A fabricator of steel frames and brackets runs its own rows of welding cells and pays for its own repairs. It needs a floor-mounted six-axis arc welding robot arm, complete with wire feeder, spool holder and torch, for two-shift work among clamps, spatter and grinding dust. The torch cable must not catch on fixtures. The arm must hold its pose when power fails. Scheduled service must be possible with the robot bolted down and its taught positions kept.

The control cabinet and welding source stand apart. Existing plinths have four M16 anchors on a 260 mm square and two 10 mm pins, 208 mm apart, 146 mm in front of centre. The torch mount has a 65 mm recess, four M4 screws on a 52 mm circle and a 4 mm dowel on that circle, 22.5° from a screw. Its cable is 20 mm thick with a 24 mm end fitting. Wire of 0.8 to 1.2 mm comes on ISO 544 spools, 200 to 300 mm across.

This is a middle-priced machine. The maker has general machining, gear cutting, grinding, sheet-metal, tube, welding and paint shops, and regular suppliers of castings, forgings, extrusions, mouldings and drives.

| Need | Target |
|---|---|
| Reach, base axis to wrist centre | 1,468 mm |
| Payload | 6 kg |
| Load on the last three axes | 10, 10 and 3 Nm |
| Speed, each axis alone | 200°/s first three, 380°/s last three |
| Turn about the base | ±150° |
| Repeatability at wrist centre | ±0.1 mm |
| Width of forearm | 200 mm at most |
| Mass with feeder, torch and full spool | 205 kg at most |
| Welding current | 350 A |
| Sealing | IP56 body, IP54 wrist |
| Volume | 500 a year |

The designer's answer:

**The torch cable decides the layout**

The cable is the part most likely to catch on a clamp, so I settle its path first. Slung outside the forearm it is cheap and easy to change, but it swings whenever the wrist rolls. Led along the axes of A4 and A6, it twists with them and bends only in the fork, as A5 moves. I take the inside path and accept hollow drives. The 24 mm end fitting must pass every bore: 40 mm through the A4 sleeve, 26 mm through the forearm's guide tube and 33 mm through the wrist's grommet.

The reach is split into a 192 mm shoulder offset, a 605 mm lower arm and a forearm that is 640 mm long and 200 mm above the elbow axis. Stretched out, that gives 192 + 605 + √(640² + 200²) = 1,468 mm.

The feeder sits behind the elbow with its outlet on the A4 line, so the wire enters the forearm straight. The spool could ride on the elbow too. But 10 kg over the elbow axis, 605 mm out, adds 59 Nm to the shoulder, which has no such margin, as the next sums show. The spool therefore goes on a post on the turret, and a conduit bridges the gap.

**Holding the arm up**

A2 is the hard axis. The payload alone, at the tool flange, asks for 6 × 9.81 × 1.376 = 81 Nm. With the arm's own weight, feeder and torch I estimate 463 Nm, to be confirmed by weighing the links. A 5 Nm motor through 125:1 at 80% efficiency gives 500 Nm, and the cycloidal reducer is rated at 495. That is 94% used, but it saves a balancer and its wear. With the spool on the elbow the load would be 522 Nm, over the rating.

A1 carries no weight about its axis, only inertia, so the reducer's 1,225 Nm peak matters more than its continuous rating. A motor on the axis would be simplest, but it would block the cables. I put it 82.5 mm behind and drive a hollow reducer through a 24:86 spur pair, 117:1 in all and 466 Nm continuous. The case is held by eight M10 screws on a 204 mm circle, the output by eight M12 on 120 mm. The output's joint is the weaker: at 40 kN a screw and a friction of 0.15 it carries 8 × 40,000 × 0.15 × 0.06 = 2,880 Nm.

A3 sees about 160 Nm by the same estimate. Its 2.4 Nm motor and 108:1 reducer give 207.

**A wrist under 200 mm wide**

Wrist motors hung outside the fork won't fit. One motor, 108 mm long on a cheek whose outer face is 60 mm from the middle, already makes 60 + 108 + 60 = 228 mm. I lay both across the forearm's arch instead, 42 mm above the cable line and 242 and 312 mm behind the wrist centre. Their 40 mm frames clear the 30 mm guide tube by 7 mm. Toothed belts under flat side covers run forward to strain-wave reducers, and the forearm is 172 mm wide over the covers.

A5 must hold its own 10 Nm, the 3 Nm of A6 and about 1 Nm of wrist weight. Its drive gives 0.32 × 50 × 30/22 × 0.75 = 16 Nm. A6 goes through a second reducer and a mitre pair whose driven gear is hollow, and has 11 Nm for 3. A4 has 32 Nm for 10, through a 54:72 belt and a large-bore 50:1 unit.

The price of the mitre pair is that A6 turns whenever A5 does. The controller corrects for it and must slow both when they move together. At full speed on both, the A6 motor would need (630 + 430) / 6 × 50 = 8,800 rpm, and it stops at 6,000.

All six motors have brakes. Polyurethane buffers and pads stand 1° beyond the A1 range and 2° beyond those of A2 and A3. They are meant for jogging speed; from full speed the controller and brakes must stop the arm. If those fail, a fast axis could break through and hit someone, so buffers, pads and lugs must be sized and tested to stop A1 to A3 at full speed and load without the brakes. Larger ones may cost some range.

**Castings, plates and turned parts**

At 500 a year, sand casting gives hollow links without costly dies. Welded boxes would need jigs and stress relief for every bearing seat. The base is grey iron and the turret ductile iron, since weight low down and near the base axis costs the drives little. The links beyond are aluminium A356, with a 6 mm wall in the lower arm. Most faces to be milled get about 3 mm of stock and outer walls get draft. Each core needs openings to hold it: the lower arm has two round windows and two long slots, and the slots then take the harness.

The larger covers are cast too, except the shoulder motor's deep hood, which is moulded in flame-retardant PC-ABS. Brackets, hub caps and connector plates are laser cut. Gears are 42CrMo4, hobbed or milled, with induction-hardened teeth and ground seats. Leaving the tooth flanks unground saves money and costs backlash.

Reducers centre on turned or milled pilots, and dowels clock the joints. Where a dowel is 60 mm or more from the pilot's centre I use a diamond pin, so that it doesn't fight the pilot.

**Leads that must twist**

The leads make a turn under the base's deck, rise through the A1 sleeve and make half a turn in the turret. That gives each at least 935 mm in which to twist, so 168° becomes 180° a metre. The trunks for A3 to A6, gas and feeder continue in one 24 mm sleeve along the lower arm, with loops at shoulder and elbow and a swivel fitting at the elbow. The wrist motors' leads roll round the A4 shaft in a U. Welding current has its own 50 mm² cable, at 350 / 50 = 7 A/mm², and the feeder and torch are insulated from the castings.

**Building and servicing it**

The turret is built up with its A1 reducer and lowered on the base. A1 motor, A2 drive and lower arm follow. The wrist goes into the forearm on the bench, and the forearm with its A4 shaft slides into the elbow. The back plate floats by 0.4 mm on its seat and is tightened last, so it centres on the A4 reducer. Leads are drawn in before the covers close.

A1 is greased from the rear connector plate and drained at the turret. Two 8.5 Ah cells keep the encoder positions: 17 Ah at 1 mA lasts about two years. They come out with a small cover at the rear, while the cabinet powers the encoders.

**Check against the brief**

- Reach: met, 1,468 mm. Payload: to be tested; by estimate it takes A2 to 94% of its rating.
- Wrist loads: met in continuous torque on A4, with 32 Nm for 10, and A6, with 11 for 3. A5 has 16 for 14, and the torch cable's stiffness, to be measured, must fit in the rest.
- Speed: shown by gearing only. A1 to A3 reach 230°/s, with A2's motor at 4,790 of 5,000 rpm. A4 and A5 reach 430°/s and A6 630°/s. Lifting full loads at the speeds asked takes 463 × 3.49 / 0.8 = 2,020 W from A2's 1,500 W motor and 124 W from A5's 100 W, so the makers' short-time curves must allow it or both motors grow.
- Base turn: ±168° with the present buffers; to be checked with the full-speed ones, which must leave ±150°. Forearm width: met, 172 mm.
- Mass: to be confirmed by weighing. I allow 155 arm + 8 feeder + 19 torch, 10 kg spool and holders = 182 kg. A full 300 mm spool, up to 18 kg, makes it 190.
- Plinth and torch faces: met, with the brief's 260, 208 and 146 mm below, and 65 and 52 mm with the dowel at 22.5° in front. Spools: met, but a 103 mm wide, 300 mm spool stands 20 mm out of its guard, whose 104 mm band must grow past 124.
- Repeatability: to be tested. The A1 spur pair's 0.14 mm of play becomes 0.14 / 64.5 / 32.54 × 1,468 = 0.1 mm at full reach. The mitre pair adds about 0.35 mm at the wire when A6 reverses.
- Sealing, heating at 350 A, holding on the brakes and the torch cable's clearance at the fork: to be tested. A 50 mm² welding cable carries about 285 A continuously: the buyer must state the duty, or it grows to 70 mm². Two-shift life of reducers, bearings and belts: to be calculated. Cost at 500 a year: not costed.
- Service bolted down: met for wire, torch cable, grease and cells. Belts can be changed too, but the axis must then be zeroed again by its gauge slots, and how well taught positions survive that is to be tested. Missed for the leads through A1, whose clamp is screwed from below. It must move out to the space behind the connector plate and be screwed from the rear, through the plate's opening, and a trial must show that the leads can be changed that way; the passage inside the base may have to grow.

Some weak spots stay open. The standard 1,040 mm wire conduit doesn't serve low, far-forward work; such cells need one of 1,600 mm. A few leads bend at under three diameters, and the rolling U at under four; these need wider bends and a flexing test. The harness may also brush the welding cable in forward poses. Worn insulation there could start a fire, so the welding cable must get a replaceable wear sleeve where the two meet. Heavy places in the base and turret cover may not feed soundly, so the first castings must be cut open. Seven screw sizes, M3 to M12, are more than a fitter would like.

I haven't yet put the full-speed stops, the wear sleeve, the wider guard, the rear-screwed clamp or the wider bends into the model that follows. All five hold up its release: the first three for safety, the clamp because the brief insists on service in place, the bends for two-shift work.

design.py (build123d, millimetres) builds the pieces and their assembly, and ends with product, the parts list, where each made piece names the folder of its shop programs. Its other words: bodies: what moves as one, the first standing still; joins: how the copies of a body hold; joints: a tree, each at 0 in the pose drawn; couples: gears, screws, belts and cables; cables: drawn only; order: each copy with the way it comes from, and how far; show: about six seconds of the product at work; stands: false if it is held, hung or bolted down; mounted: what a wall, door or bench holds; yearly: how many are made in a year; spec: the ratings, loads, sizes and flows of such a product; drives: what moves each axis; tools: tool points with their payload; unit: two parts of one bought reducer or screw. Part 1 of 6:

FILE: design.py
"""Six-axis hollow-wrist arc welding robot: 1,468 mm reach, 6 kg payload, with wire feeder, spool holder and torch.

Each link has a frame of its own on its axis: the arm reaches toward -X, the motors lie on -Y.
Outlines are corners (u, v, radius), anticlockwise; u, v are y, z on an X face, x, z on a Y face and x, y on a Z face.
"""
import math
from bisect import bisect
from collections import defaultdict, namedtuple
from functools import cache
from itertools import accumulate, pairwise

from build123d import *


# Axes
SHOULDER_X, SHOULDER_Z = -192, 430
ARM_LENGTH, ELBOW_RISE, FOREARM_LENGTH, FLANGE_X = 605, 200, 640, -100
A2_POSE, A3_POSE, A5_POSE = 111, -1, -72  # A2 from the horizontal, A3 from square, A5 from straight
A2_AT, A3_AT = (SHOULDER_X, SHOULDER_Z), (0, ARM_LENGTH)
A4_AT, A5_AT = (0, ELBOW_RISE), (-FOREARM_LENGTH, 0)
A1_RANGE, A2_RANGE, A3_RANGE = 168, (-50, 170), (-78, 150)

# Shop practice
STOCK, DRAFT, PRINT, LEAD_IN = 3, 1.5, 25, 0.5  # machining stock, draft in degrees, core prints, chamfer on seats
SLIP, PRESS, FIRM = 0.04, 0.02, 0.08  # off the shaft of a turned pilot; the interference of a bearing, and of a bush
WARM_PRESS = 0.04  # the interference of a bearing in aluminium, whose seat grows away from it
WIDE_SEAT = 0.06  # a seat over 100 is milled, not bored, and is opened by this so that reducer or bearing always slides in
PITCH = {3: 0.5, 4: 0.7, 5: 0.8, 6: 1, 8: 1.25, 10: 1.5, 12: 1.75, 16: 1.5, 20: 1.5, 24: 1.5, 30: 1.5, 32: 1.5}
TAP_DRILL = {3: 2.5, 4: 3.3, 5: 4.2, 6: 5, 8: 6.8, 10: 8.5, 12: 10.2, 20: 18.5, 32: 30.5}
CLEARANCE = {3: 3.4, 4: 4.5, 5: 5.5, 6: 6.6, 8: 9, 10: 11, 12: 13.5}
HEAD = {3: 5.5, 4: 7, 5: 8.5, 6: 10, 8: 13, 10: 16, 12: 18}
COUNTERBORE = {3: 6.5, 4: 8, 5: 10, 6: 11, 8: 15, 10: 18}
DRILL_POINT, RELIEF = 140, 2  # degrees; the groove where a grinding wheel runs out
REAM_STOCK = 0.2
ZERO_W, ZERO_DEEP = 6, 3  # each axis has two milled slots that take one gauge at its zero: A2 upright, the others square or straight

# Bought drives: short robot servos with standard flanges, and flat reducers
Servo = namedtuple("Servo", "frame pilot pcd m flange stator brake encoder shaft reach seat key end")
LARGE_SERVO = Servo(110, 95, 130, 8, 12, 88, 34, 24, 19, 41, 13, 6, 6)
ELBOW_SERVO = Servo(80, 70, 90, 6, 8, 92, 35, 20, 19, 35, 7, 6, 6)
ROLL_SERVO = Servo(60, 50, 70, 5, 7, 56, 30, 20, 14, 31, 14, 5, 5)
WRIST_SERVO = Servo(40, 30, 46, 4, 5, 58, 30, 20, 8, 17, 7.5, 3, 3)
Cycloid = namedtuple("Cycloid", "flange body output length rim_from rim_to ratio rated peak ring")  # ring: the O-ring in the output face
A1_REDUCER = Cycloid(222, 182, 150, 56, 28, 48, 32.54, 490, 1225, 100)
A2_REDUCER = Cycloid(170, 146, 126, 66, 18, 40, 125, 495, 1237, 48)
A3_REDUCER = Cycloid(133, 113, 94, 62, 19, 39, 108, 245, 612, 48)
WAVE_RATIO = 50
A4_FLANGE_D, A4_BODY_D, A4_PILOT_D, A4_INPUT_D, A4_BORE = 112, 90, 66, 62, 46
WAVE_FLANGE_D, WAVE_BODY_D, WAVE_OUTPUT_D, WAVE_OUTPUT_Y, WAVE_RIM = 84, 65, 44, 38, 6
A4_BEARING, EAR_BEARING, A6_BEARING = (100, 125, 13), (65, 85, 10), (60, 78, 10)  # 6820, 6813, and a preloaded pair of 71812 back to back
A1_SEAL, A6_SEAL = (48, 62, 8), (65, 73, 6)
CORD, CORD_GROOVE = 2, (2.65, 1.6)  # O-rings, and the width and depth of their grooves
GASKET_T, GASKET_GAP = 1, 0.8  # flat gaskets, free and squeezed
FOAM_T, FOAM_GAP = 2, 1.3  # the soft one under the plastic cover
SHIM = 0.5  # picked from 0.2 to 0.8 at assembly
WASHERS = {4: (4.3, 9, 0.8), 5: (5.3, 10, 1), 6: (6.4, 12, 1.6)}

# Hard stops: polyurethane on cast blocks meets the milled faces of cast lugs, this many degrees beyond the range
A1_OVERRUN, OVERRUN = 1, 2
BUFFER_D, BUFFER_H, BUFFER_M, BUFFER_STUD = 20, 10, 6, 6
PAD_LONG, PAD_HIGH, PAD_T, PAD_FLOOR, LUG_T = 26, 12, 12, 3, 20
Stop = namedtuple("Stop", "z r half top lug")  # on the lower arm: the pads' place, their distance from the axis, half their block's width; the y of its top and of the lugs' top
A2_STOP, A3_STOP = Stop(105, 105, 34, 46, 55.5), Stop(ARM_LENGTH - 77, 77, 32, 51, 61)

# Cables. Each motor has one lead for its phases, earth and brake, and a screened one for its encoder
HARNESS_D, WELD_D, HOSE_D = 24, 15, 6  # the sleeve round the leads of A3 to A6, the gas hose and the feeder's lead; 50 mm2 for 350 A; gas hose and grease tubes
MOTOR_LEAD, ENCODER_LEAD = {"A1": 9, "A2": 9, "A3": 8, "A4": 6, "A5": 6, "A6": 6}, 5  # six cores of 1.5, 0.75 or 0.5 mm2; three pairs of 0.14 mm2
Lead = namedtuple("Lead", "d y lane")  # where it lies in the clamp under the deck, and in the A1 sleeve
LEADS = {"power": Lead(12, -44, (9.5, 10.5)), "A1 motor": Lead(MOTOR_LEAD["A1"], -31, (-2, 14)), "A2 motor": Lead(MOTOR_LEAD["A2"], -20, (0, 5)), "weld": Lead(WELD_D, -5, (11, -6)), "gas": Lead(HOSE_D, 8, (-4.5, -6)),
         "user": Lead(6, 17, (-3.5, -12)), "A1 encoder": Lead(ENCODER_LEAD, 25, (-9, 4)), "A2 encoder": Lead(ENCODER_LEAD, 33, (-9.5, -8)), "signal": Lead(8, 42, (4, -15.5)), "earth": Lead(3.5, -56, None), "grease": Lead(HOSE_D, 54, None)}
Clip = namedtuple("Clip", "bore tab m")  # a lined P-clip, how far aside its screw is, and the screw's thread
FLOOR_CLIP, SHAFT_CLIP, CLIP_WALL, CLIP_W, CLIP_T = Clip(19, 22, 6), Clip(14, 18, 4), 2.5, 13, 2

# Base
DRUM_R, DRUM_WALL, DRUM_TOP, DRUM_BORE, BASE_PARTING = 156, 12, 178, 292, 18
FOOT, FOOT_H, PAD, FOOT_RELIEF = 160, 27, 70, 6
ANCHOR_PITCH, ANCHOR_D = 260, 18  # for M16 anchors
FLOOR_PIN_D, FLOOR_PINS = 10, [(-146, -104), (-146, 104)]  # reamed for the two pins that locate the robot in its cell
DECK_Z, DECK_UNDER, WELL_Z, DRAIN_D = 72, 54, 65, 6  # what passes the labyrinth stays in the well over the deck, and drains outward
BOX_X, BOX_HALF, BOX_Z0, BOX_Z1, BOX_WALL = 268, 161, 10, 153, 9
BOX_SIDE = [(84, -126, 8), (118, -108, 36), (196, -108, 26), (196, -BOX_HALF, 22), (BOX_X + STOCK, -BOX_HALF, 5)]
BOX_PLAN = BOX_SIDE + [(x, -y, r) for x, y, r in BOX_SIDE[::-1]]
BOX_MID, PLATE_X, PLATE_T = (BOX_Z0 + BOX_Z1) / 2, BOX_X + GASKET_GAP, 4
BASE_STOP, BASE_STOP_TOP = (174, 168, 11), 177.5  # x and z of the buffers, half width of their block
SLEEVE_D, SLEEVE_BORE, SLEEVE_FLANGE, SLEEVE_RING_Z = A1_SEAL[0], 42, 70, 9
COMB_X, COMB_Z, COMB_W, COMB_PITCH, COMB_H = 100, 33, 16, 132, 32  # the clamp that grips the cables under the deck
POWER_PLUG, SIGNAL_PLUG = (-112, BOX_MID, 43, 93), (112, BOX_MID, 43, 73)  # y, z, width, height of housings 16B and 10B
PLUG_PITCH, PLUG_WINDOW, EARTH_AT = 32, 35, (41, -41)
SOCKETS = {"weld": (-40, 52, 24), "user": (14, 52, 24), "gas": (-47, 122, 16), "grease": (-14, 122, 10), "air": (19, 122, 10), "water": (52, 122, 10)}  # y, z, thread; the last two are blanked
BOARD_AT, BOARD_SIZE, BOARD_T, BOARD_HOLE, STANDOFF = (-8, 89), (76, 44), 1.6, 3.2, 10
CELLS_AT, CELL_TUBE, CELL_WINDOW, CELL_COVER, CELL_COVER_T = (60, 69), (28, 55), (40, 62), (52, 84), 3  # the cells come out with their cover, and the robot stays bolted down

# Turret
TURRET_UNDER, TURRET_FLOOR, TURRET_DECK, TURRET_WALL = 180, 184, 278, 8
SKIRT_D, SKIRT_Z, SPIGOT_D, SPIGOT_Z = 228, DECK_Z + A1_REDUCER.rim_to, 289, 168
LABYRINTH_Z = SPIGOT_Z - 8  # the base's bore ends here, clear of the cast cone under the spigot
CHEEK_Y0, CHEEK_Y1, CHEEK_REAR, CHEEK_ROOT_R, SHOULDER_R = -57, 44, -102, 6, 90
TURRET_ROWS = [(177, -155, 155, -155, 155, 2, 0), (205, -171, 159, -157, 157, 2, 0), (240, -198, 164, -157, 157, 2.1, 0), (280, -227, 167, -152, 152, 2.4, 0),
               (330, -255, 160, -140, 140, 3.2, 0), (380, -274, 130, -125, 125, 4.5, 0), (426, -280, 90, -110, 110, 6, 0)]
SCOOPS = [(-190, 150, 0), (190, 150, 0), (190, 196, 0), (118, 286, 40), (CHEEK_Y1 + STOCK, 322, 30), (CHEEK_Y1 + STOCK, 540, 0), (CHEEK_Y0 - STOCK, 540, 0), (CHEEK_Y0 - STOCK, 262, 150), (-190, 196, 0)]
# Inside the cheek's left wall: keeps a full wall behind the milled hood seat, and carries it on past the cheek's root
CHEEK_PAD, CHEEK_PAD_END = [(-130, 226, 0), (CHEEK_Y0 + TURRET_WALL, 262, 80), (CHEEK_Y0 + TURRET_WALL, SHOULDER_Z, 0), (-130, SHOULDER_Z, 0)], CHEEK_REAR + 30
ARM_SWEEP = [(-320, 190, 5), (-214, 190, 5), (-122, 338, 30), (-122, 460, 5), (-320, 460, 5)]
HATCH = [(-44, -60, 10), (143, -60, 20), (143, 60, 20), (-44, 60, 10)]
OUTLET_Y, OUTLET_AT, OUTLET_SIZE = 153, (50, 235), (144, 80)
OUTLETS = {"harness": (30, 232, 32), "weld": (85, 232, 24), "grease": (60, 220, 10)}  # x, z, thread
A1_MODULE, A1_PINION_TEETH, A1_WHEEL_TEETH, A1_WHEEL_Z, A1_WHEEL_W = 1.5, 24, 86, 140, 16
A1_BACKLASH = 0.07  # off the teeth of each gear, which aren't ground after hardening: 0.1 of play at full reach
A1_MOTOR_AT = (A1_MODULE * (A1_PINION_TEETH + A1_WHEEL_TEETH) / 2, 0)
A2_OUTPUT_Y, A2_MOTOR_Y, A2_MOTOR_ROOM, A2_LEAD_AT, A2_LEAD_D = 52, -44, 148, (SHOULDER_X, SHOULDER_Z - 95), 18
A2_LEAD_HOLES = {"A2 motor": 3, "A2 encoder": -5}  # in the grommet
A2_GUSSET = [(SHOULDER_X + dx, SHOULDER_Z + dz, 4) for dx, dz in ((82, -86), (124, -52), (120, -36), (82, -36))]  # ties the rear lug to the cheek
A1_INLET_AT, A1_OUTLET_AT = (0, 43), (-25, 47)  # grease goes in under the reducer and comes out over the gears; tubes lead both ends outside
ELBOW_FITTING, GREASE_AIM = (14, 16), 60  # reach and height of their push-in elbows, and the way of the upper one
GEAR_ROOF, RAW_FLOOR, GUIDE_D, GUIDE_BORE, GUIDE_Z = A1_WHEEL_Z + 22, TURRET_FLOOR + STOCK, SLEEVE_D + 4, 40, 175  # the guide ring turns with the cables, over the sleeve's end
FLOOR_CLIP_AT = (-36, -70)  # grips the leads of A1 and A2 where their twist ends
PIN_HOLES = [(-175, 186), (164, 195)]  # through the lugs, to tie the arm in transport
HUMP_ROWS = [(x, -w, w, -h, h, 3.5, 0) for x, w, h in ((-97, 62, 62), (-84, 71, 68), (-60, 76, 73), (0, 76, 74), (60, 76, 72), (90, 75, 68), (112, 73, 61), (132, 69, 47), (148, 58, 32), (164, 38, 17))]
COVER_WALL, DECK_FRONT = 4.5, -58
CROSS_WALL_X, COVER_REAR_WALL = DECK_FRONT + 10, 8  # both ends of the cover stand well inside the milled land round the hatch
COVER_JOINT = [(DECK_FRONT + 1, -75, 3), (126, -75, 50), (163, -46, 24), (163, 46, 24), (126, 75, 50), (DECK_FRONT + 1, 75, 3)]  # a cross wall closes it in front
CAN_R0, CAN_R1, CAN_LENGTH, CAN_EDGE, CAN_WALL, FLUTE_R, FLUTE_W, FLUTE_TURN = 88, 80, 140, 28, 3, 79, 13, 15
CAN_FOOT, CAN_COLLAR = 4, 7.5  # under each screw head; a collar reaches through the gasket and sets its squeeze

# Lower arm
ARM_PARTING, ARM_WALL = 90, 6
ARM_ROWS = [(z, x0, x1, y0, y1, (5, 7), ARM_PARTING) for z, x0, x1, y0, y1 in (
    (0, -75, 75, 54, 96), (60, -76, 73, 55, 110), (130, -71, 66, 62, 148), (200, -63, 60, 71, 161), (300, -55, 57, 77, 164),
    (400, -49, 59, 75, 159), (480, -47, 63, 69, 147), (550, -54, 65, 63, 120), (ARM_LENGTH, -63, 64, 60, 102))]
Hub = namedtuple("Hub", "at r inner outer floor recess")
LOWER_HUB, UPPER_HUB = Hub((0, 0), 79, 48, 98, 74, 120), Hub(A3_AT, 67, 55, 104, 80, 96)
A3_OUTPUT_Y, CAP_T, HUB_RING_T, CAP_HOLE = 59, 2, 3, 60
ARM_WINDOWS = [((-5, 188), 64), ((8, 448), 58)]
ARM_MOUTHS = [((-8, 112), 76), ((4, 507), 84)]  # middle and length of the slots for the harness
MOUTH_W, CLAMP_W, CLAMP_T, CLAMP_BOSS, LINER_T = 35, 14, 1.5, 17, 2
Strap = namedtuple("Strap", "cable pitch high bar")  # the cable that it grips in a rubber liner, its screws' pitch, its height inside, the bar that closes it
SADDLE, CRADLE = Strap(WELD_D, 38, 19, 0), Strap(HARNESS_D, 50, 33, 2)
CLAMPS = {"A": (CRADLE, -8, 150, 125), "B": (SADDLE, -6, 164, 182), "C": (SADDLE, 4, 159, 440), "D": (CRADLE, 4, 149, 483), "E": (CRADLE, -8, 150, 86)}

# Elbow
BARREL_R, BARREL_X0, BARREL_X1, BARREL_CORE = 74, -210, -60, 116
BACK_WALL_X, BACK_BORE, BACK_SEAT = -80, 94, 100  # the barrel's rear flange, whose screws lie inside the seals
ELBOW_Y0, ELBOW_Y1, A3_MOTOR_Y = -46, 48, -36
BRACKET_X = 74
NECK = [(-40, -79, 72), (BRACKET_X + STOCK + 2, -79, 74), (BRACKET_X + STOCK + 2, 84, 24), (-28, 86, 34), (-68, 140, 10), (-68, 215, 24), (-200, 215, 24), (-200, 136, 30), (-130, 80, 200)]
NECK_ROOM = [(-96, 50, 12), (-56, 64, 14), (-52, 98, 14), (-78, 130, 10), (-78, 170, 5), (-176, 170, 5), (-176, 136, 10), (-128, 96, 60)]
RIBS_X, RIB_W, RIB_HALF, RIB_TOP = (-160, -88), 20, 64, 287
DOME = [(-158, 104, 46), (-63, 104, 24), (-63, 262, 26), (-193, 262, 52), (-193, 160, 60)]
DOME_Y, DOME_H, DOME_GLAND = 94, 38, (-92, 146)
RACK_AT, RACK_FOOT, RACK_T, PLUG_D, PLUG_STEP, PLUG_LONG = (-138, 190), 30, 3, 12, 13, 32  # the plugs of A5 and A6, behind the side cover
RACK_PAD_AT = (RACK_AT[0] - RACK_FOOT - 10, RACK_AT[1])
LOOP_GLAND_AT, LOOP_GLAND_Y, LOOP_GLAND = (RACK_AT[0], 230), 62, 20  # grips their leads, in a web across the side opening
LEAD_PLATE_AT, LEAD_PLATE_D, LEAD_PLATE_Y, LEAD_GLAND = (-74, 86), 70, -50, 32
BACK_T, NOSE_R, BELT_COVER_H = 10, 42, 38
BELT_BOSS_D, BELT_BOSS_FLARE = 11, 4  # in the belt cover: slim beside the pulley, and flared under the screws' counterbores
BACK_FLOAT = 0.4  # the back plate finds its place on the A4 reducer, and is tightened last
BACK_RING, A4_MOTOR_RING = 122, 54  # the bores of the O-rings in its face, against the barrel and the motor's flange
A4_OUTPUT_X, A4_SHAFT_X, A4_TUBE_D, A4_FRONT_T, A4_REAR_T = -110, -208, 58, 15, 12
CLEAR_BORE, A4_SLEEVE_D, A4_SLEEVE_FLANGE, A4_SLEEVE_LENGTH = 40, 44, 66, 112
A4_SHAFT_BORE = A4_SLEEVE_D + 0.2  # carries the sleeve's tip, which keeps it 1 clear of the fast input
# The wrist's four leads roll round the A4 shaft in a U: its radius, the x of the fixed and of the moving leg, the angles from +Y at which the legs start and turn at zero
LOOP_R, LOOP_FIXED_X, LOOP_MOVING_X, LOOP_START, LOOP_TURN, CLIP_SEAT = 38, -131, -173, 90, 200, 28
LEAD_WAY_R, LEAD_WAY_ANGLE, LEAD_WAY_D, LEAD_WAY_BEND = 39.5, 45, 16, 23  # their own way through the shaft's flange and the forearm's hub
LOOP_LANES = {"A5 motor": (2.2, -3), "A6 motor": (2.2, 3), "A5 encoder": (-3.3, -2.5), "A6 encoder": (-3.3, 2.5)}  # outward in the U, and away from the shaft

# Belts, HTD 3M
BELT_PITCH, PITCH_LINE, GROOVE_D, GROOVE_DEPTH = 3, 0.38, 2, 1.25
A4_WHEEL_TEETH, A4_PULLEY_TEETH, WRIST_PULLEY_TEETH, A5_PULLEY_TEETH = 72, 54, 30, 22
A4_BELT, A5_BELT, A6_BELT = 405, 570, 720
A4_MOTOR_PLAY = 1.5  # the A4 motor shifts by this on its M4 screws to tension the belt; the wrist motors slide on slotted plates

# Forearm
FORK_R, FORK_GAP, FORK_ROOT, SIDE_FLOOR, SIDE_Y, SIDE_RIM, SIDE_COVER_H = 53, 54, -470, 60, 74, 10.5, 12
SIDE = [(-FOREARM_LENGTH - FORK_R, -63, FORK_R - 0.5), (-420, -9, 560), (-243, -53, 22), (-243, 82, 22), (-470, 85, 900), (-FOREARM_LENGTH - FORK_R, 46, FORK_R - 0.5)]
FOREARM_X, FOREARM_PILOT = BARREL_X0 - 2, 60
THROAT_ROWS = [(-455, -36, 36, -14, 30, 2.4), (-395, -52, 52, -25, 44, 2.8), (-340, -60, 60, -39, 56, 2.8), (-290, -67, 67, -58, 70, 2.4), (-255, -72, 72, -72, 76, 2)]
GROMMET_D, TORCH_CABLE_D = 35, 20
TUBE_D, TUBE_BORE, TUBE_X = 30, 26, (FORK_ROOT + 1, -128)  # keeps the torch cable apart from the leads, from the fork to the A4 sleeve
SIDE_BOSS_D = 15  # in the covers, round the screws' counterbores
HEAD_ROOM_D, HEAD_ROOM_Y = 16, SIDE_Y + 9  # milled into the covers over the pulleys' screws
WRIST_MOTOR_Z, MOTOR_PLATE = 42, (76, 48, 4)
HAND_WINDOWS = {"+Y": (62, 50, 12, (-304, 40)), "-Y": (56, 46, 12, (-429, 41))}  # under each cover, to the plugs of the other side's motor
TOP_BOSS_X, FORK_TAB_R = -482, 59
ARCH_PAD, ARCH_PAD_AT = (26, 20), (TOP_BOSS_X + 26, 80)
FORK_TAB, FORK_TAB_AT = (20, 24), (A5_AT[0] - FORK_TAB_R + 5, 0)

# Wrist
WRIST_R, WRIST_X, EAR_Y, SLOT_HALF, GEAR_ROOM_D, GEAR_ROOM_AT, ACCESS_D = 50, -86, 51, 19, 68, 23, 36
A6_BEARING_X, SPACER = -48, 10
CAP_D, WRIST_CAP_T, FLANGE_PILOT, RING_GRIP = 104, 7, 44, 0.1  # the gear shaft ends short by the last, so that the flange clamps the inner rings
EAR_SHOULDER, WRIST_GREASE_X, WRIST_GREASE_Z, A6_ZERO = 79, -36, 53, 60
EAR_SPACER_D, EAR_SPACER_Y, EAR_FLOAT = 69, FORK_GAP + 1.5, 0.2  # from a milled seat in the fork's cheek to the ear bearing's inner ring, so that the bearing can't walk out
BUSH_SEAT, BUSH_D, BUSH_BORE, BUSH_STEP, BUSH_END, BUSH_RING_X, BUSH_PLAY = 44, 40, 37, -21, -43, -38, 0.4  # the bush reaches into the gear shaft, and a ring between them closes the gear room
MITRE_MODULE, MITRE_TEETH, MITRE_FACE = 2, 30, 7
MITRE_BACKLASH = 0.065  # off the teeth of each gear, which aren't ground after hardening; set by the shim: 0.35 of play at the wire

# Torch
MOUNT_D, MOUNT_X, BOOT_X, NUT_X, NUT_D = 82, -146, -202, -228, 38
NECK_D, NECK_KNEE, NECK_BEND, NECK_R, NECK_END, COLLAR_LENGTH, NOZZLE_LENGTH = 17, -356, 33, 60, 42, 30, 70

# Wire feeder and its bracket
BRACKET_T, BRACKET_Y, BRACKET_TOP, BRACKET_END, BRACKET_LOW, BRACKET_WAIST, SHELF_Y = 4, -7, 106, 262, -18, 55, -116
BRACKET_FOOT_T, BRACKET_FOOT = 8, [(-44, -24, 6), (26, -24, 6), (26, BRACKET_TOP + 6, 6), (-72, BRACKET_TOP + 6, 3), (-72, 92, 8), (-44, 60, 30)]  # fillet welded to web and shelf
WEB_HOLES = (6, [(157, 84), (203, 84)])
FEEDER_X, FEEDER_Z, INSULATOR_T = 184, 188, 4
VALVE_AT, VALVE_THREAD, VALVE_INLET = (28, -100), 16, 20
FEEDER_INLET, FEEDER_OUTLET, FEEDER_TERMINAL = 270, 68, (108, -17, 162)
BUSH_HOLE, BUSH_FLANGE, BUSH_T = 9, 14, 2.4  # plate and bushes keep the welding current out of the arm

# Spool holder
POST_Y, POST_T, POST_W, POST_LEAN, POST_CORNER, POST_FOOT = -161, 20, 140, 20, (71, 666), 182
SPOOL_AT, SPOOL_D, SPOOL_W, SPOOL_Y = (62, 439), 250, 72, -204
SPOOL_BORE, DRIVE_PIN_R, DRIVE_HOLE = 50.5, 44.5, 10  # ISO 544: the hub also takes the spools S200, 55 wide, and S300, 103 wide
GUARD_R, GUARD_T, GUARD_W, GUARD_FROM, GUARD_TO = 160, 2, 104, 80, 328
SPINDLE_D, SPINDLE_FLANGE, SPINDLE_FLANGE_T, SPINDLE_LENGTH, STUB_D, STUB_LENGTH = 25, 104, 12, 62, 20, 15
SPINDLE_PCD, SPINDLE_RECESS = 84, (11, 1)  # corner radius and depth of the three-cornered recess round the screws
HUB_MOUTH, HUB_FLOAT = 36, 1  # a knocked spool lifts by this until its hub meets the drag washer
HUB_THREAD, HUB_PITCH, HUB_LENGTH, NUT_AF, NUT_H, NUT_COLLAR = 45, 3, 108, 62, 22, 8
HUB_D, HUB_FLANGE, HUB_SEAT, HUB_BARREL, HUB_THREAD_FROM, NUT_SLEEVE = 50, 108, 8, 40, 46, 22  # the nut's sleeve reaches into the spool's bore
CONDUIT_AT, CONDUIT_D, CONDUIT_HOLE = (186, -248), 24, 16.4
CONDUIT_ARM_T, CONDUIT_ARM_END, CONDUIT_ARM_Y, LIP, LIP_DEEP = 3, 214, (-300, -197), 28, 62


def polar(r, angle, at=(0, 0)):
    return at[0] + r * math.cos(math.radians(angle)), at[1] + r * math.sin(math.radians(angle))


def ring(pcd, count, start=0, at=(0, 0)):
    return [polar(pcd / 2, start + 360 * k / count, at) for k in range(count)]


def grid(du, dv, at=(0, 0)):
    return [(at[0] + a * du / 2, at[1] + b * dv / 2) for a, b in ((-1, -1), (1, -1), (1, 1), (-1, 1))]


def oblong(du, dv, r, at=(0, 0)):
    return [(*p, r) for p in grid(du, dv, at)]


def at_stop(stop, lug, along, beyond):
    """A place at a hard stop: along the pad from its middle, and beyond its face."""
    axis, angle, side = lug
    return polar(side * (stop.half + PAD_T + beyond), -angle, polar(stop.r + along, 90 - angle, axis))


def stop_box(stop, lug, long, near, far, r):
    """An outline at a hard stop, from near to far beyond the pad's face."""
    return [(*at_stop(stop, lug, *place), r) for place in grid(long, far - near, (0, (near + far) / 2))][::-lug[2]]


def pitch_r(teeth):
    return teeth * BELT_PITCH / (2 * math.pi)


def centres(belt, teeth_a, teeth_b):
    """The distance between two pulleys that a belt of this length asks for."""
    free = belt - math.pi * (pitch_r(teeth_a) + pitch_r(teeth_b))
    return (free + math.sqrt(free**2 - 8 * (pitch_r(teeth_a) - pitch_r(teeth_b)) ** 2)) / 4


def on_post(x, z):
    """A point of the turret, in the frame of the leaning spool post."""
    dx, dz = x - POST_CORNER[0], z - POST_CORNER[1]
    return polar(math.hypot(dx, dz), math.degrees(math.atan2(dz, dx)) + POST_LEAN)


A4_MOTOR_AT = (-centres(A4_BELT, A4_WHEEL_TEETH, A4_PULLEY_TEETH), ELBOW_RISE)
A5_MOTOR_AT, A6_MOTOR_AT = ((-FOREARM_LENGTH + math.sqrt(centres(belt, WRIST_PULLEY_TEETH, teeth) ** 2 - WRIST_MOTOR_Z**2), WRIST_MOTOR_Z) for belt, teeth in ((A5_BELT, A5_PULLEY_TEETH), (A6_BELT, WRIST_PULLEY_TEETH)))
# Where a pad meets its lug: the axis, the angle of the arm's block from upright, and the side of the block
A2_LUGS = [(A2_AT, limit - 90 + side * OVERRUN, side) for limit, side in zip(A2_RANGE, (-1, 1))]
A3_LUGS = [((0, 0), 180 - limit + side * OVERRUN, side) for limit, side in zip(A3_RANGE, (1, -1))]
BACK_X, SPOOL_ON_POST = BARREL_X1 + BACK_T, on_post(*SPOOL_AT)
LEAD_WAY_AT, CELL_COVER_X = polar(LEAD_WAY_R, LEAD_WAY_ANGLE), PLATE_X + PLATE_T + GASKET_GAP
A2_CASE_Y, A3_CASE_Y = A2_OUTPUT_Y - A2_REDUCER.rim_to, A3_OUTPUT_Y - A3_REDUCER.rim_to
A6_FRONT_X = A6_BEARING_X - 2 * A6_BEARING[2] - SPACER
GUARD_Y = POST_Y - POST_T - GUARD_T
HUB_Y = GUARD_Y - SPINDLE_FLANGE_T
PULLEY_Y = SIDE_FLOOR + WRIST_SERVO.seat
PULLEY_W, A4_PULLEY_W, A4_TEETH_W, PINION_W, PINION_WASHER_T = 10, 18, 11, 30, 4
SIDE_SPOTS = [(-687, -5), (-600, 56.5), (-491, 73.5), (-375, 78), (-256, 74), (-254, -37), (-386, -19), (-509, -22), (-598, -38.5)]

FRAMES = {"base": Location(), "turret": Location()}
FRAMES["post"] = Pos(POST_CORNER[0], 0, POST_CORNER[1]) * Rot(0, POST_LEAN, 0)
FRAMES["arm"] = Pos(SHOULDER_X, 0, SHOULDER_Z) * Rot(0, A2_POSE - 90, 0)
FRAMES["elbow"] = FRAMES["arm"] * Pos(0, 0, ARM_LENGTH) * Rot(0, A3_POSE, 0)
FRAMES["swivel"] = FRAMES["elbow"]
FRAMES["forearm"] = FRAMES["elbow"] * Pos(0, 0, ELBOW_RISE)
FRAMES["wrist"] = FRAMES["forearm"] * Pos(-FOREARM_LENGTH, 0, 0) * Rot(0, A5_POSE, 0)

# Bolted joints: the frame, the side that the heads are on, where the thread starts, the places, M, what is clamped, length.
# All are set in threadlocker, which also seals those that pass through a wall. The vent screws come out for greasing
Bolts = namedtuple("Bolts", "frame way level spots m grip length standard", defaults=["ISO4762"])
BOLTS = {
    "A1 output screw": Bolts("base", "-Z", DECK_Z, ring(120, 8, 22.5), 12, DECK_Z - DECK_UNDER, 35),
    "A1 sleeve screw": Bolts("base", "-Z", DECK_UNDER, ring(61, 3, 60), 4, 5, 12),
    "Earth screw": Bolts("base", "-Z", DECK_UNDER, [EARTH_AT], 5, WASHERS[5][2], 10),
    "Deck plug": Bolts("base", "+Z", WELL_Z, ring(250, 6), 10, 0, 10, "ISO4026"),
    "Comb screw": Bolts("base", "-Z", DECK_UNDER, [(COMB_X, s * COMB_PITCH / 2) for s in (-1, 1)], 5, COMB_H, 40),
    "Floor plate screw": Bolts("base", "-Z", FOOT_RELIEF, ring(300, 12, 15), 4, CAP_T + GASKET_GAP, 10, "ISO7380"),
    "Connector plate screw": Bolts("base", "+X", BOX_X, grid(302, 124, (0, BOX_MID)) + grid(110, 124, (0, BOX_MID)), 5, PLATE_T + GASKET_GAP, 12, "ISO7380"),
    "Power plug screw": Bolts("base", "+X", PLATE_X + PLATE_T, grid(PLUG_PITCH, POWER_PLUG[3] + 10, POWER_PLUG[:2]), 4, 5, 10),
    "Signal plug screw": Bolts("base", "+X", PLATE_X + PLATE_T, grid(PLUG_PITCH, SIGNAL_PLUG[3] + 10, SIGNAL_PLUG[:2]), 4, 5, 10),
    "Board screw": Bolts("base", "-X", PLATE_X - STANDOFF, grid(BOARD_SIZE[0] - 9, BOARD_SIZE[1] - 9, BOARD_AT), 3, BOARD_T, 6),
    "Cell cover screw": Bolts("base", "+X", PLATE_X + PLATE_T, grid(CELL_COVER[0] - 18, CELL_COVER[1] - 11, CELLS_AT), 4, CELL_COVER_T + GASKET_GAP, 8, "ISO7380"),
    "Cell holder screw": Bolts("base", "-X", CELL_COVER_X, ring(28, 2, 0, CELLS_AT), 3, 3, 6),
    "A1 case screw": Bolts("turret", "-Z", SKIRT_Z, ring(204, 8, 22.5), 10, A1_REDUCER.rim_to - A1_REDUCER.rim_from, 40),
    "A1 wheel screw": Bolts("turret", "+Z", A1_WHEEL_Z + 2, ring(72, 6), 5, 8, 16),
    "A1 motor screw": Bolts("turret", "+Z", TURRET_FLOOR, ring(LARGE_SERVO.pcd, 4, 45, A1_MOTOR_AT), 8, LARGE_SERVO.flange, 25),
    "Floor plug": Bolts("turret", "+Z", RAW_FLOOR, [(-3, -A1_OUTLET_AT[1])], 6, 0, 10, "ISO4026"),
    "Clip screw": Bolts("turret", "+Z", RAW_FLOOR, [(FLOOR_CLIP_AT[0], FLOOR_CLIP_AT[1] + FLOOR_CLIP.tab)], FLOOR_CLIP.m, CLIP_T, 12),
    "A1 pinion screw": Bolts("turret", "-Z", TURRET_FLOOR - LARGE_SERVO.reach, [A1_MOTOR_AT], 6, LARGE_SERVO.seat + PINION_W + PINION_WASHER_T - LARGE_SERVO.reach, 16),
    "A2 case screw": Bolts("turret", "+Y", A2_CASE_Y, ring(158, 16, 11.25, A2_AT), 6, A2_REDUCER.rim_to - A2_REDUCER.rim_from, 35),
    "A2 motor screw": Bolts("turret", "-Y", A2_MOTOR_Y, ring(LARGE_SERVO.pcd, 4, 45, A2_AT), 8, LARGE_SERVO.flange, 25),
    "A2 vent screw": Bolts("turret", "-Y", A2_MOTOR_Y, [polar(61, 90, A2_AT)], 6, 0, 10),
    "A2 input screw": Bolts("turret", "+Y", A2_MOTOR_Y + LARGE_SERVO.reach, [A2_AT], 6, 28, 40),
    "Motor cover screw": Bolts("turret", "-Y", CHEEK_Y0, ring(2 * FLUTE_R + 2, 4, FLUTE_TURN, A2_AT), 4, CAN_FOOT + FOAM_GAP, 12),
    "Turret cover screw": Bolts("turret", "+Z", TURRET_DECK, [(x, s * 67) for x in (DECK_FRONT + 14, 20, 118) for s in (-1, 1)], 5, 16, 25),
    "Outlet plate screw": Bolts("turret", "+Y", OUTLET_Y, grid(OUTLET_SIZE[0] - 18, OUTLET_SIZE[1] - 18, OUTLET_AT) + ring(OUTLET_SIZE[1] - 18, 2, 90, OUTLET_AT), 5, PLATE_T + GASKET_GAP, 12, "ISO7380"),
    "Post screw": Bolts("turret", "-Y", POST_Y, grid(100, 60, (-16, 229)), 10, 9, 25),
    "Conduit arm screw": Bolts("post", "+Z", 0, [(u, POST_Y - POST_T / 2) for u in (20, 70, 120)], 6, CONDUIT_ARM_T, 16, "ISO7380"),
    "Spindle screw": Bolts("post", "+Y", GUARD_Y, ring(SPINDLE_PCD, 3, 0, SPOOL_ON_POST), 8, 14, 25),
    "Drag screw": Bolts("post", "-Y", HUB_Y - SPINDLE_LENGTH - STUB_LENGTH, [SPOOL_ON_POST], 8, 3, 20),
    "A2 output screw": Bolts("arm", "+Y", A2_OUTPUT_Y, ring(88, 8, 22.5), 10, LOWER_HUB.floor + HUB_RING_T - A2_OUTPUT_Y, 40),
    "A3 output screw": Bolts("arm", "+Y", A3_OUTPUT_Y, ring(70, 8, 22.5, A3_AT), 8, UPPER_HUB.floor + HUB_RING_T - A3_OUTPUT_Y, 35),
    "Lower cap screw": Bolts("arm", "+Y", LOWER_HUB.outer, ring(134, 3, 270), 4, CAP_T, 10, "ISO7380"),
    "Upper cap screw": Bolts("arm", "+Y", UPPER_HUB.outer, ring(110, 3, 90, A3_AT), 4, CAP_T, 10, "ISO7380"),
    **{f"Clamp screw {k}": Bolts("arm", "+Y", y, [(x + s * strap.pitch / 2, z) for s in (-1, 1)], 5, CLAMP_T + strap.bar, 10 + strap.bar, "ISO7380") for k, (strap, x, y, z) in CLAMPS.items()},
    **{f"{axis} {end} pad screw": Bolts("arm", way, s * stop.half, [(stop.top + PAD_HIGH / 2, stop.z)], 4, PAD_FLOOR, 10, "ISO7380")
       for axis, stop in (("A2", A2_STOP), ("A3", A3_STOP)) for end, way, s in (("front", "-X", -1), ("rear", "+X", 1))},
    "A3 case screw": Bolts("elbow", "+Y", A3_CASE_Y, ring(123, 12, 15), 5, A3_REDUCER.rim_to - A3_REDUCER.rim_from, 30),
    "A3 motor screw": Bolts("elbow", "-Y", A3_MOTOR_Y, ring(ELBOW_SERVO.pcd, 4, 45), 6, ELBOW_SERVO.flange, 20),
    "A3 vent screw": Bolts("elbow", "-Y", A3_MOTOR_Y, [polar(47, 270)], 6, 0, 10),
    "A3 input screw": Bolts("elbow", "+Y", A3_MOTOR_Y + ELBOW_SERVO.reach, [(0, 0)], 6, 28, 40),
    "Back plate screw": Bolts("elbow", "+X", BARREL_X1, ring(112, 6, 0, A4_AT), 5, 4.5, 16),
    "A4 case screw": Bolts("elbow", "+X", BARREL_X1, ring(79, 8, 22.5, A4_AT), 5, BACK_T, 20),
    "A4 motor screw": Bolts("elbow", "-X", BARREL_X1, ring(ROLL_SERVO.pcd, 4, 45, A4_MOTOR_AT), 4, ROLL_SERVO.flange + WASHERS[4][2], 16),
    "A4 wheel screw": Bolts("elbow", "+X", BARREL_X1 + ROLL_SERVO.seat + 4, ring(54, 4, 45, A4_AT), 3, 14, 20),
    "A4 pulley screw": Bolts("elbow", "+X", BARREL_X1 + ROLL_SERVO.reach, [A4_MOTOR_AT], 5, 3, 12),
    "Belt cover screw": Bolts("elbow", "+X", BACK_X, [polar(67, a, A4_AT) for a in (30, 90, 270, 330)] + [polar(35.5, a, A4_MOTOR_AT) for a in (112, 180, 248)], 4, 32, 40),
    "A4 sleeve screw": Bolts("elbow", "+X", BACK_X + BELT_COVER_H, ring(56, 3, 90, A4_AT), 3, 4 + GASKET_GAP, 10),
    "Dome screw": Bolts("elbow", "+Y", DOME_Y, [(-76, 250), (-150, 254), (-186, 185), (-138, 112), (-70, 190)], 4, 8, 16),
    "Plug rack screw": Bolts("elbow", "+Y", DOME_Y, ring(18, 2, 90, (RACK_AT[0] - RACK_FOOT, RACK_AT[1])), 4, RACK_T, 10),
    "Lead plate screw": Bolts("elbow", "-Y", LEAD_PLATE_Y, ring(57, 4, 45, LEAD_PLATE_AT), 4, CAP_T + GASKET_GAP, 10, "ISO7380"),
    "Bracket screw": Bolts("elbow", "+X", BRACKET_X, grid(42, 34, (BRACKET_Y - BRACKET_T / 2, 46)), 8, BRACKET_FOOT_T, 20),
    "Feeder screw": Bolts("elbow", "-Z", BRACKET_TOP + INSULATOR_T, grid(110, 22, (FEEDER_X, -41)), 6, BRACKET_T + INSULATOR_T + BUSH_T + WASHERS[6][2], 20),
    "Feeder motor screw": Bolts("elbow", "+Y", -20, [polar(51, a, (FEEDER_X, FEEDER_Z)) for a in (90, 240, 300)], 5, 12, 20),
    "Feed roll screw": Bolts("elbow", "+Y", 8, grid(40, 35, (FEEDER_X, ELBOW_RISE)), 4, 2, 10, "ISO7380"),
    "Shaft clip screw": Bolts("forearm", "+Z", CLIP_SEAT, [(LOOP_MOVING_X + SHAFT_CLIP.tab, 0)], SHAFT_CLIP.m, CLIP_T, 8, "ISO7380"),
    "A4 shaft screw": Bolts("forearm", "+X", A4_SHAFT_X, ring(78, 8, 22.5), 6, A4_FRONT_T, 30),
    "A4 output screw": Bolts("forearm", "+X", A4_OUTPUT_X, ring(101, 8), 5, 10, 20),
    **{name: Bolts("forearm", *row) for axis, way, back, s, motor in (("A5", "+Y", "-Y", 1, A5_MOTOR_AT), ("A6", "-Y", "+Y", -1, A6_MOTOR_AT)) for name, row in {
        f"{axis} case screw": (way, s * SIDE_FLOOR, ring(75, 8, 22.5, A5_AT), 3, WAVE_RIM, 12),
        f"{axis} plate screw": (way, s * SIDE_FLOOR, grid(60, 34, motor), 4, MOTOR_PLATE[2], 10),
        f"{axis} motor screw": (back, s * SIDE_FLOOR, ring(WRIST_SERVO.pcd, 2, 90 + 45 * s, motor), 4, WRIST_SERVO.flange, 10),
        f"{axis} pulley screw": (way, s * (SIDE_FLOOR + WRIST_SERVO.reach), [motor, A5_AT], 3, 1.5, 8, "ISO7380"),
        f"{axis} cover screw": (way, s * SIDE_Y, SIDE_SPOTS, 4, 5, 12)}.items()},
    "A5 output screw": Bolts("wrist", "-Y", WAVE_OUTPUT_Y, ring(27, 6), 4, 13, 20),
    "Mitre pinion screw": Bolts("wrist", "+Y", -WAVE_OUTPUT_Y, ring(27, 6), 4, 5, 12),
    "Wrist cap screw": Bolts("wrist", "-X", WRIST_X, ring(89, 6, 30), 4, 3, 12),
    "A6 vent screw": Bolts("wrist", "+Z", WRIST_GREASE_Z, [(WRIST_GREASE_X, 0)], 6, 0, 10),
    "Flange screw": Bolts("wrist", "-X", A6_FRONT_X, ring(52, 4, 45), 4, 17, 25),
    "Torch screw": Bolts("wrist", "-X", FLANGE_X, ring(52, 4), 4, 12, 20),
}
PAD_SCREWS = [name for name in BOLTS if name.endswith("pad screw")]

# One dowel clocks each joint of the arm. It is pressed into the piece named, and half of it stands out that way
# With a shank and a land it is a small-head diamond pin: its lands lie across the line to the pilot, so it clocks the joint and leaves the centring to the pilot;
# its thicker shank is shut in between the floor of its hole and the reducer's face
Dowel = namedtuple("Dowel", "piece frame way level spot d length shank land", defaults=[0, 0])
DOWELS = {
    "A1 output dowel": Dowel("Base", "base", "+Z", DECK_Z, (-60, 0), 8, 20, 10, 1.5),
    "A1 case dowel": Dowel("Turret", "turret", "-Z", SKIRT_Z, (-102, 0), 8, 20, 10, 1.5),
    "A2 case dowel": Dowel("Turret", "turret", "+Y", A2_CASE_Y, polar(79, 180, A2_AT), 5, 16, 6, 1),
    "A2 output dowel": Dowel("Lower arm", "arm", "-Y", A2_OUTPUT_Y, (44, 0), 8, 20),
    "A3 output dowel": Dowel("Lower arm", "arm", "-Y", A3_OUTPUT_Y, polar(35, 0, A3_AT), 6, 16),
    "A3 case dowel": Dowel("Elbow", "elbow", "+Y", A3_CASE_Y, (-61.5, 0), 4, 12, 5, 1),
    "A4 case dowel": Dowel("Back plate", "elbow", "-X", BARREL_X1, polar(39.5, 0, A4_AT), 4, 12),
    "A4 output dowel": Dowel("A4 shaft", "forearm", "+X", A4_OUTPUT_X, polar(50.5, 22.5), 4, 12),
    "A4 shaft dowel": Dowel("Forearm", "forearm", "+X", A4_SHAFT_X, (39, 0), 5, 16),
    "A5 output dowel": Dowel("Wrist body", "wrist", "+Y", WAVE_OUTPUT_Y, polar(13.5, 30), 3, 10),
}
HEAD_PLAY = 0.02  # off a diamond pin's head, f7
TORCH_DOWEL_AT, TORCH_DOWEL_D, TORCH_DOWEL_OUT = polar(26, 22.5), 4, 5  # pressed right through the loose tool flange; its rear end slides into the gear shaft and clocks the flange there


# ---------------------------------------------------------------- Sketches and bodies

def spot(way, level, at=(0, 0)):
    """The point u, v on the face that lies at this level of an axis."""
    return Vector({"X": (level, *at), "Y": (at[0], level, at[1]), "Z": (*at, level)}[way[-1]])


def sign(way):
    return -1 if way[0] == "-" else 1


def normal(way):
    return spot(way, sign(way))


def sketch_plane(way, level):
    plane = {"X": Plane.YZ, "Y": Plane.XZ, "Z": Plane.XY}[way[-1]]
    return Plane(spot(way, level), plane.x_dir, plane.z_dir)


def facing(way, level, at=(0, 0), turn=0):
    """The place of a round piece whose own z points that way."""
    return Plane(spot(way, level, at), (0, 1, 0) if way[-1] == "X" else (1, 0, 0), normal(way)).location * Rot(0, 0, turn)


def toward(a, b):
    return math.degrees(math.atan2(b[1] - a[1], b[0] - a[0]))


def corner_turns(corners, grow):
    """Each corner of an outline that is offset outward by grow: its tip and radius, the ways in, on and outward, and its angle."""
    points = [Vector(*c[:2]) for c in corners]
    for k, point in enumerate(points):
        a, b = (point - points[k - 1]).normalized(), (points[(k + 1) % len(points)] - point).normalized()
        turn, out = math.atan2(a.cross(b).Z, a.dot(b)), Vector(a.Y + b.Y, -a.X - b.X).normalized()
        r = max(corners[k][2] + math.copysign(1, turn) * grow, 1) if corners[k][2] else 0
        yield point + out * (grow / math.cos(turn / 2)), r, a, b, out, turn


def inset(corners, by):
    return [(tip.X, tip.Y, r) for tip, r, *_ in corner_turns(corners, -by)]


def corner_arcs(corners, grow=0):
    """Start, middle, end and signed radius of each corner."""
    arcs = []
    for tip, r, a, b, out, turn in corner_turns(corners, grow):
        run, side = r * abs(math.tan(turn / 2)), math.copysign(1, turn)
        arcs.append((tip - a * run, tip - out * (side * r * (1 / math.cos(turn / 2) - 1)), tip + b * run, side * r))
    return arcs


def outline(corners, grow=0):
    arcs, edges = corner_arcs(corners, grow), []
    for k, (start, middle, end, r) in enumerate(arcs):
        if (start - arcs[k - 1][2]).length > 1e-4:
            edges.append(Edge.make_line(arcs[k - 1][2], start))
        if r:
            edges.append(Edge.make_three_point_arc(start, middle, end))
    return Face(Wire(edges))

def disc(d, at=(0, 0)):
    return Face(Wire.make_circle(d / 2, Plane((*at, 0))))


def prism(axis, face, start, end):
    return Solid.extrude(sketch_plane(axis, start) * face, spot(axis, end - start))


def rod(axis, d, start, end, at=(0, 0)):
    return Solid.make_cylinder(d / 2, abs(end - start), Plane(facing(axis[-1], min(start, end), at)))


def half_section(profile):
    """A turned piece's section, from corners (r, z) or (r, z, radius), ready to revolve about z."""
    return Plane.XZ * outline([(*p, 0)[:3] for p in profile])


def turned(axis, profile, at=(0, 0)):
    """A round body from corners (r, level along the axis)."""
    return Solid.revolve(half_section(profile), 360, Axis.Z).moved(facing(axis, 0, at))


def boss(axis, d, root, top, at=(0, 0), edge=0, draft=DRAFT):
    """A round boss or core print, d across at its top, with draft."""
    return turned(axis, [(0, root), (d / 2 + abs(top - root) * math.tan(math.radians(draft)), root), (d / 2, top, edge), (0, top)], at)


def pad(axis, corners, root, top, grow=0, edge=0, draft=DRAFT):
    """A drafted pad whose outline holds at its root, with a rounded top edge."""
    way = spot(axis, math.copysign(1, top - root))
    face = sketch_plane(axis, root) * outline(corners, grow)
    solid = Solid.extrude_taper(face if face.normal_at().dot(way) > 0 else -face, way * abs(top - root), draft)
    return solid.fillet(edge, solid.faces().sort_by(Axis((0, 0, 0), way))[-1].edges()) if edge else solid


def slab(axis, corners, low, parting, high, grow=0, edge=0):
    """Two pads back to back on the parting."""
    return pad(axis, corners, parting, low, grow, edge) + pad(axis, corners, parting, high, grow, edge)


def blend(part, r):
    """Fillets the edges where the last feature meets the part."""
    fillet(part.edges(Select.NEW), r)


def section(x, y0, y1, z0, z1, n, mid, slope):
    """The outline across X at x: y0 to y1 wide at height mid, z0 to z1 high. n: 2 an ellipse, 6 nearly square; (above, below) if they differ."""
    y, half, edges = (y0 + y1) / 2, (y1 - y0) / 2, []
    for high, power in zip((z1 - mid, z0 - mid), n):
        lean = min(slope * abs(high), 0.6 * half)
        turns = [k * math.pi / 400 for k in range(401)]
        rise = [abs(math.sin(t)) ** (2 / power) if 0 < k < 400 else 0 for k, t in enumerate(turns)]
        fine = [Vector(x, y + (half - lean * r) * math.copysign(abs(math.cos(t)) ** (2 / power), math.cos(t)), mid + high * r) for t, r in zip(turns, rise)]
        run = [0, *accumulate((b - a).length for a, b in zip(fine, fine[1:]))]
        spots = [(bisect(run, s := run[-1] * k / 12) - 1, s) for k in range(1, 12)]
        points = [fine[0], *(fine[i] + (fine[i + 1] - fine[i]) * ((s - run[i]) / (run[i + 1] - run[i])) for i, s in spots), fine[-1]]
        ways = [Vector(0, -lean, way * high).normalized() * (run[-1] / 12) for way in (1, -1)]
        edges.append(Edge.make_spline(points, ways, parameters=list(range(13)), scale=False))
    return Wire(edges)


def even(rows, count=20):
    """Rows at even steps, on curves that pass through the given ones and never overshoot them."""
    flat = [(*r[:5], *(r[5] if isinstance(r[5], tuple) else (r[5], r[5])), r[6]) for r in rows]
    steps = [math.hypot(b[0] - a[0], max(abs(v - u) for u, v in zip(a[1:5], b[1:5]))) for a, b in zip(flat, flat[1:])]
    rates = [[(v - u) / h for u, v in zip(a, b)] for a, b, h in zip(flat, flat[1:], steps)]
    slopes = [rates[0], *([2 * p * q / (p + q) if p * q > 0 else 0 for p, q in zip(a, b)] for a, b in zip(rates, rates[1:])), rates[-1]]
    out = []
    for i in range(count):
        s, k = i * sum(steps) / (count - 1), 0
        while k < len(steps) - 1 and s > steps[k]:
            s, k = s - steps[k], k + 1
        t, h = s / steps[k], steps[k]
        r = [(1 + 2 * t) * (1 - t) ** 2 * a + t * (1 - t) ** 2 * h * p + t * t * (3 - 2 * t) * b + t * t * (t - 1) * h * q for a, b, p, q in zip(flat[k], flat[k + 1], slopes[k], slopes[k + 1])]
        out.append((*r[:5], (r[5], r[6]), r[7]))
    return out


def body(rows, wall=0, at=Plane.XY, draft=2):
    """A smooth solid along X through rows (x, y0, y1, z0, z1, n, mid), drafted from mid; with wall, the room inside it."""
    def slope(k, i):
        a, b = rows[max(k - 1, 0)], rows[min(k + 1, len(rows) - 1)]
        return (b[i] - a[i]) / (b[0] - a[0])
    inside = [(r[0], *(r[i] + wall * math.hypot(1, slope(k, i)) * (1 if i % 2 else -1) for i in range(1, 5)), *r[5:]) for k, r in enumerate(rows)]
    return Solid.make_loft([at * section(*r, math.tan(math.radians(draft))) for r in even(inside)])


UPRIGHT = Plane((0, 0, 0), (0, 0, 1), (0, 1, 0))  # rows along z, parted across y
LENGTHWISE = Plane((0, 0, 0), (1, 0, 0), (0, -1, 0))  # rows along x, parted across y


def involute_flank(module, teeth, backlash, steps=6):
    """Points (radius, half angle of the tooth) from root to tip of a 20 degree tooth."""
    r, pressure = module * teeth / 2, math.radians(20)
    base, roll = r * math.cos(pressure), lambda angle: math.tan(angle) - angle
    half = (math.pi * module / 2 - backlash) / (2 * r) + roll(pressure)
    radii = [r - 1.25 * module + 2.25 * module * k / steps for k in range(steps + 1)]
    return [(radius, half - roll(math.acos(min(base / radius, 1)))) for radius in radii]


def spur_outline(module, teeth):
    flank, edges = involute_flank(module, teeth, A1_BACKLASH), []
    for k in range(teeth):
        up, down, following = ([Vector(polar(r, 360 * n / teeth + s * math.degrees(a))) for r, a in flank] for n, s in ((k, -1), (k, 1), (k + 1, -1)))
        edges += [Edge.make_spline(up), Edge.make_line(up[-1], down[-1]), Edge.make_spline(down[::-1]), Edge.make_line(down[0], following[0])]
    return Face(Wire(edges))


# ---------------------------------------------------------------- Machined features

Cut = namedtuple("Cut", "kind way level depth size spots note more")


class Machining(list):
    """Cuts features into the part that is being built, and keeps them for its program. way: the side that the tool comes from; level: where it starts."""

    def take(self, solids, *cut, **more):
        self.append(Cut(*cut, more))
        add(solids, mode=Mode.SUBTRACT)

    def holes(self, profile, way, level, spots):
        tool = Solid.revolve(half_section(profile), 360, Axis.Z)
        return [tool.moved(facing(way, level, at)) for at in spots]

    def face(self, way, level, floor, corners, note):
        """An open face: all that stands over it within the corners' box is milled off."""
        self.take(prism(way, outline([(*c[:2], 0) for c in corners]), floor, level), "face", way, level, abs(level - floor), corners, [(0, 0)], note)

    def pocket(self, way, level, floor, corners, note, grow=0):
        self.take(prism(way, outline(corners, grow), floor, level), "pocket", way, level, abs(level - floor), corners, [(0, 0)], note, grow=grow)

    def bore(self, way, level, floor, d, spots, note, core=0, island=0, fit=False):
        """A round recess. core: the hole that is there already; island: what stays in its middle; a fit is finished and gets a lead-in."""
        depth, lead = abs(level - floor), LEAD_IN * fit
        mouth = [(d / 2, -lead), (d / 2 + lead, 0)] if fit else [(d / 2, 0)]
        tools = self.holes([(island / 2, -depth), (d / 2, -depth), *mouth, (island / 2, 0)], way, level, spots)
        self.take(tools, "bore", way, level, depth, d, spots, note, core=core, island=island, fit=fit)

    def flank(self, way, level, floor, d, ends, note):
        """An upright face that the side of an end mill leaves between two places."""
        a, b = (Vector(end) for end in ends)
        slot = Pos((a + b) / 2) * Rot(0, 0, toward(*ends)) * outline(oblong((b - a).length + d, d, d / 2))
        self.take(prism(way, slot, floor, level), "flank", way, level, abs(level - floor), d, ends, note)

    def groove(self, way, level, bore, at, note):
        """A groove in a face, for the O-ring of this bore."""
        width, deep = CORD_GROOVE
        self.take(self.holes(grid(width, deep, ((bore + CORD) / 2, -deep / 2)), way, level, [at]), "groove", way, level, deep, bore + CORD, [at], note)

    def backface(self, way, level, floor, d, at, note):
        """A round recess behind a wall, cut through the wall's bore; its face lies at level."""
        self.take(rod(way, d, level, floor, at), "backface", way, level, abs(level - floor), d, [at], note)

    def drill(self, way, level, floor, d, spots, note, kind="drill"):
        """Through holes; kind "sink" has a flat floor, "ream" is reamed."""
        depth = abs(level - floor)
        self.take(self.holes([(0, -depth), (d / 2, -depth), (d / 2, 0), (0, 0)], way, level, spots), kind, way, level, depth, d, spots, note)

    def tap(self, way, level, depth, m, spots, note, through=False):
        r, drilled = TAP_DRILL[m] / 2, depth + 2 * PITCH[m]
        tip = [(0, -depth)] if through else [(0, -drilled - r / math.tan(math.radians(DRILL_POINT / 2))), (r, -drilled), (r, -depth)]
        self.take(self.holes([*tip, (m / 2, -depth), (m / 2, 0), (0, 0)], way, level, spots), "tap", way, level, depth, m, spots, note, through=through)

    def ream_blind(self, way, level, depth, d, spots, note):
        r, drilled = (d - REAM_STOCK) / 2, depth + 1
        tip = [(0, -drilled - r / math.tan(math.radians(DRILL_POINT / 2))), (r, -drilled), (r, -depth)]
        self.take(self.holes([*tip, (d / 2, -depth), (d / 2, 0), (0, 0)], way, level, spots), "ream", way, level, depth, d, spots, note)

    def dowel_for(self, name, through=0):
        p = DOWELS[name]
        if through:
            self.drill(p.way, p.level, p.level - sign(p.way) * (through + 0.5), p.d, [p.spot], name, "ream")
        else:
            self.ream_blind(p.way, p.level, p.length / 2 + 1, p.shank or p.d, [p.spot], name)

    def zero_slot(self, axis, way, level, start, end, angle=0, at=(0, 0)):
        self.flank(way, level, level - sign(way) * ZERO_DEEP, ZERO_W, [polar(r, angle, at) for r in (end, start)], axis + " zero slot")

    def threads_for(self, name, through=0):
        b = BOLTS[name]
        self.tap(b.way, b.level, through or math.ceil(b.length - b.grip + 1.5 * PITCH[b.m]), b.m, b.spots, name + "s", bool(through))

    def holes_for(self, name, top=None, gap=0):
        """Clearance holes; counterbored from the level top, if that is given. gap: the room of a gasket."""
        b = BOLTS[name]
        seat = b.level + sign(b.way) * b.grip
        if top is not None:
            self.drill(b.way, top, seat, COUNTERBORE[b.m], b.spots, name + " heads", "sink")
        self.drill(b.way, seat, b.level + sign(b.way) * (gap - 0.5), CLEARANCE[b.m], b.spots, name + "s")


MACHINING = defaultdict(Machining)
THREADS = defaultdict(list)


def around(name, centre=(0, 0)):
    """The places of these screws, about the middle of a round piece."""
    return [(u - centre[0], v - centre[1]) for u, v in BOLTS[name].spots]


def plain_holes(d, spots, start, end, axis="Z"):
    add([rod(axis, d, start, end, at) for at in spots], mode=Mode.SUBTRACT)


def pinned(name):
    """Size, place and name of a dowel's hole."""
    return DOWELS[name].d, [DOWELS[name].spot], name


def dowel_hole(name, start, end, centre=(0, 0), flip=1):
    """The hole in a bought piece that a dowel slides into."""
    p = DOWELS[name]
    plain_holes(p.d + SLIP / 2, [(p.spot[0] - centre[0], flip * (p.spot[1] - centre[1]))], start, end)


def bought_threads(piece, m, spots, start, end, axis="Z", male=False, pitch=None, place=Location()):
    """Tapped holes or a threaded stud of a bought piece."""
    add([place * rod(axis, m, start, end, at) for at in spots], mode=Mode.ADD if male else Mode.SUBTRACT)
    for at in spots:
        ends = [list((place * Pos(spot(axis, level, at))).position) for level in (start, end)]
        THREADS[piece].append({"male": male, "d": m, "pitch": pitch or PITCH[m], "from": ends[0], "to": ends[1]})


# ---------------------------------------------------------------- Castings: each has a body with its stock, and cores

@cache
def base_blank():
    with BuildPart() as part:
        top, cone = DRUM_TOP + STOCK, math.tan(math.radians(1.1))
        add(turned("Z", [(0, FOOT_RELIEF - STOCK), (DRUM_R + 0.5, FOOT_RELIEF - STOCK), (DRUM_R + 1, BASE_PARTING), (DRUM_R + 1 - (top - BASE_PARTING) * cone, top), (0, top)]))
        add(slab("Z", oblong(2 * FOOT - 4, 2 * FOOT - 4, 24), FOOT_RELIEF + 1, BASE_PARTING, FOOT_H - 3, edge=2))
        blend(part, 3)
        for at in grid(2 * FOOT - PAD, 2 * FOOT - PAD):
            add(slab("Z", oblong(PAD, PAD, 18, at), -STOCK, BASE_PARTING, FOOT_H + 2, edge=2))
        add(slab("Z", BOX_PLAN, BOX_Z0, BASE_PARTING, BOX_Z1, grow=2, edge=4))
        add(pad("Z", oblong(46, 2 * BASE_STOP[2] + 2 * STOCK, 5, (BASE_STOP[0] - 11, 0)), BOX_Z1 - 8, BASE_STOP_TOP, edge=2))
        blend(part, 3)
    return part.part


@cache
def base_cores():
    """The room under the deck with the connector box, and the room over it"""
    r = DRUM_R - DRUM_WALL
    with BuildPart() as lower:
        add(turned("Z", [(0, -PRINT), (r - 2, -PRINT), (r, BASE_PARTING), (r - 1, DECK_UNDER - STOCK, 8), (0, DECK_UNDER - STOCK)]))
        add(prism("X", outline(oblong(130, 26, 8, (0, 37))), r - 25, 190))
        half = [(DRUM_R + 4, -30, 120), (134, -97, 6), (207, -97, 34), (207, -149, 12), (BOX_X - 16, -149, 6)]
        add(slab("Z", half + [(x, -y, r) for x, y, r in half[::-1]], BOX_Z0 + BOX_WALL + 1, BOX_MID, BOX_Z1 - BOX_WALL, edge=3))
        add(slab("Z", oblong(60, 2 * BOX_HALF - 32, 6, (BOX_X + 8, 0)), BOX_Z0 + 15, BOX_Z0 + 16, BOX_Z1 - 15))
    upper = turned("Z", [(0, DECK_Z + STOCK), (A1_REDUCER.output / 2 + 10, DECK_Z + STOCK), (A1_REDUCER.output / 2 + 22, WELL_Z), (r - 1, WELL_Z, 8), (r - 1, DRUM_TOP + STOCK + 2), (r - 3, DRUM_TOP + PRINT), (0, DRUM_TOP + PRINT)])
    return [lower.part, upper]
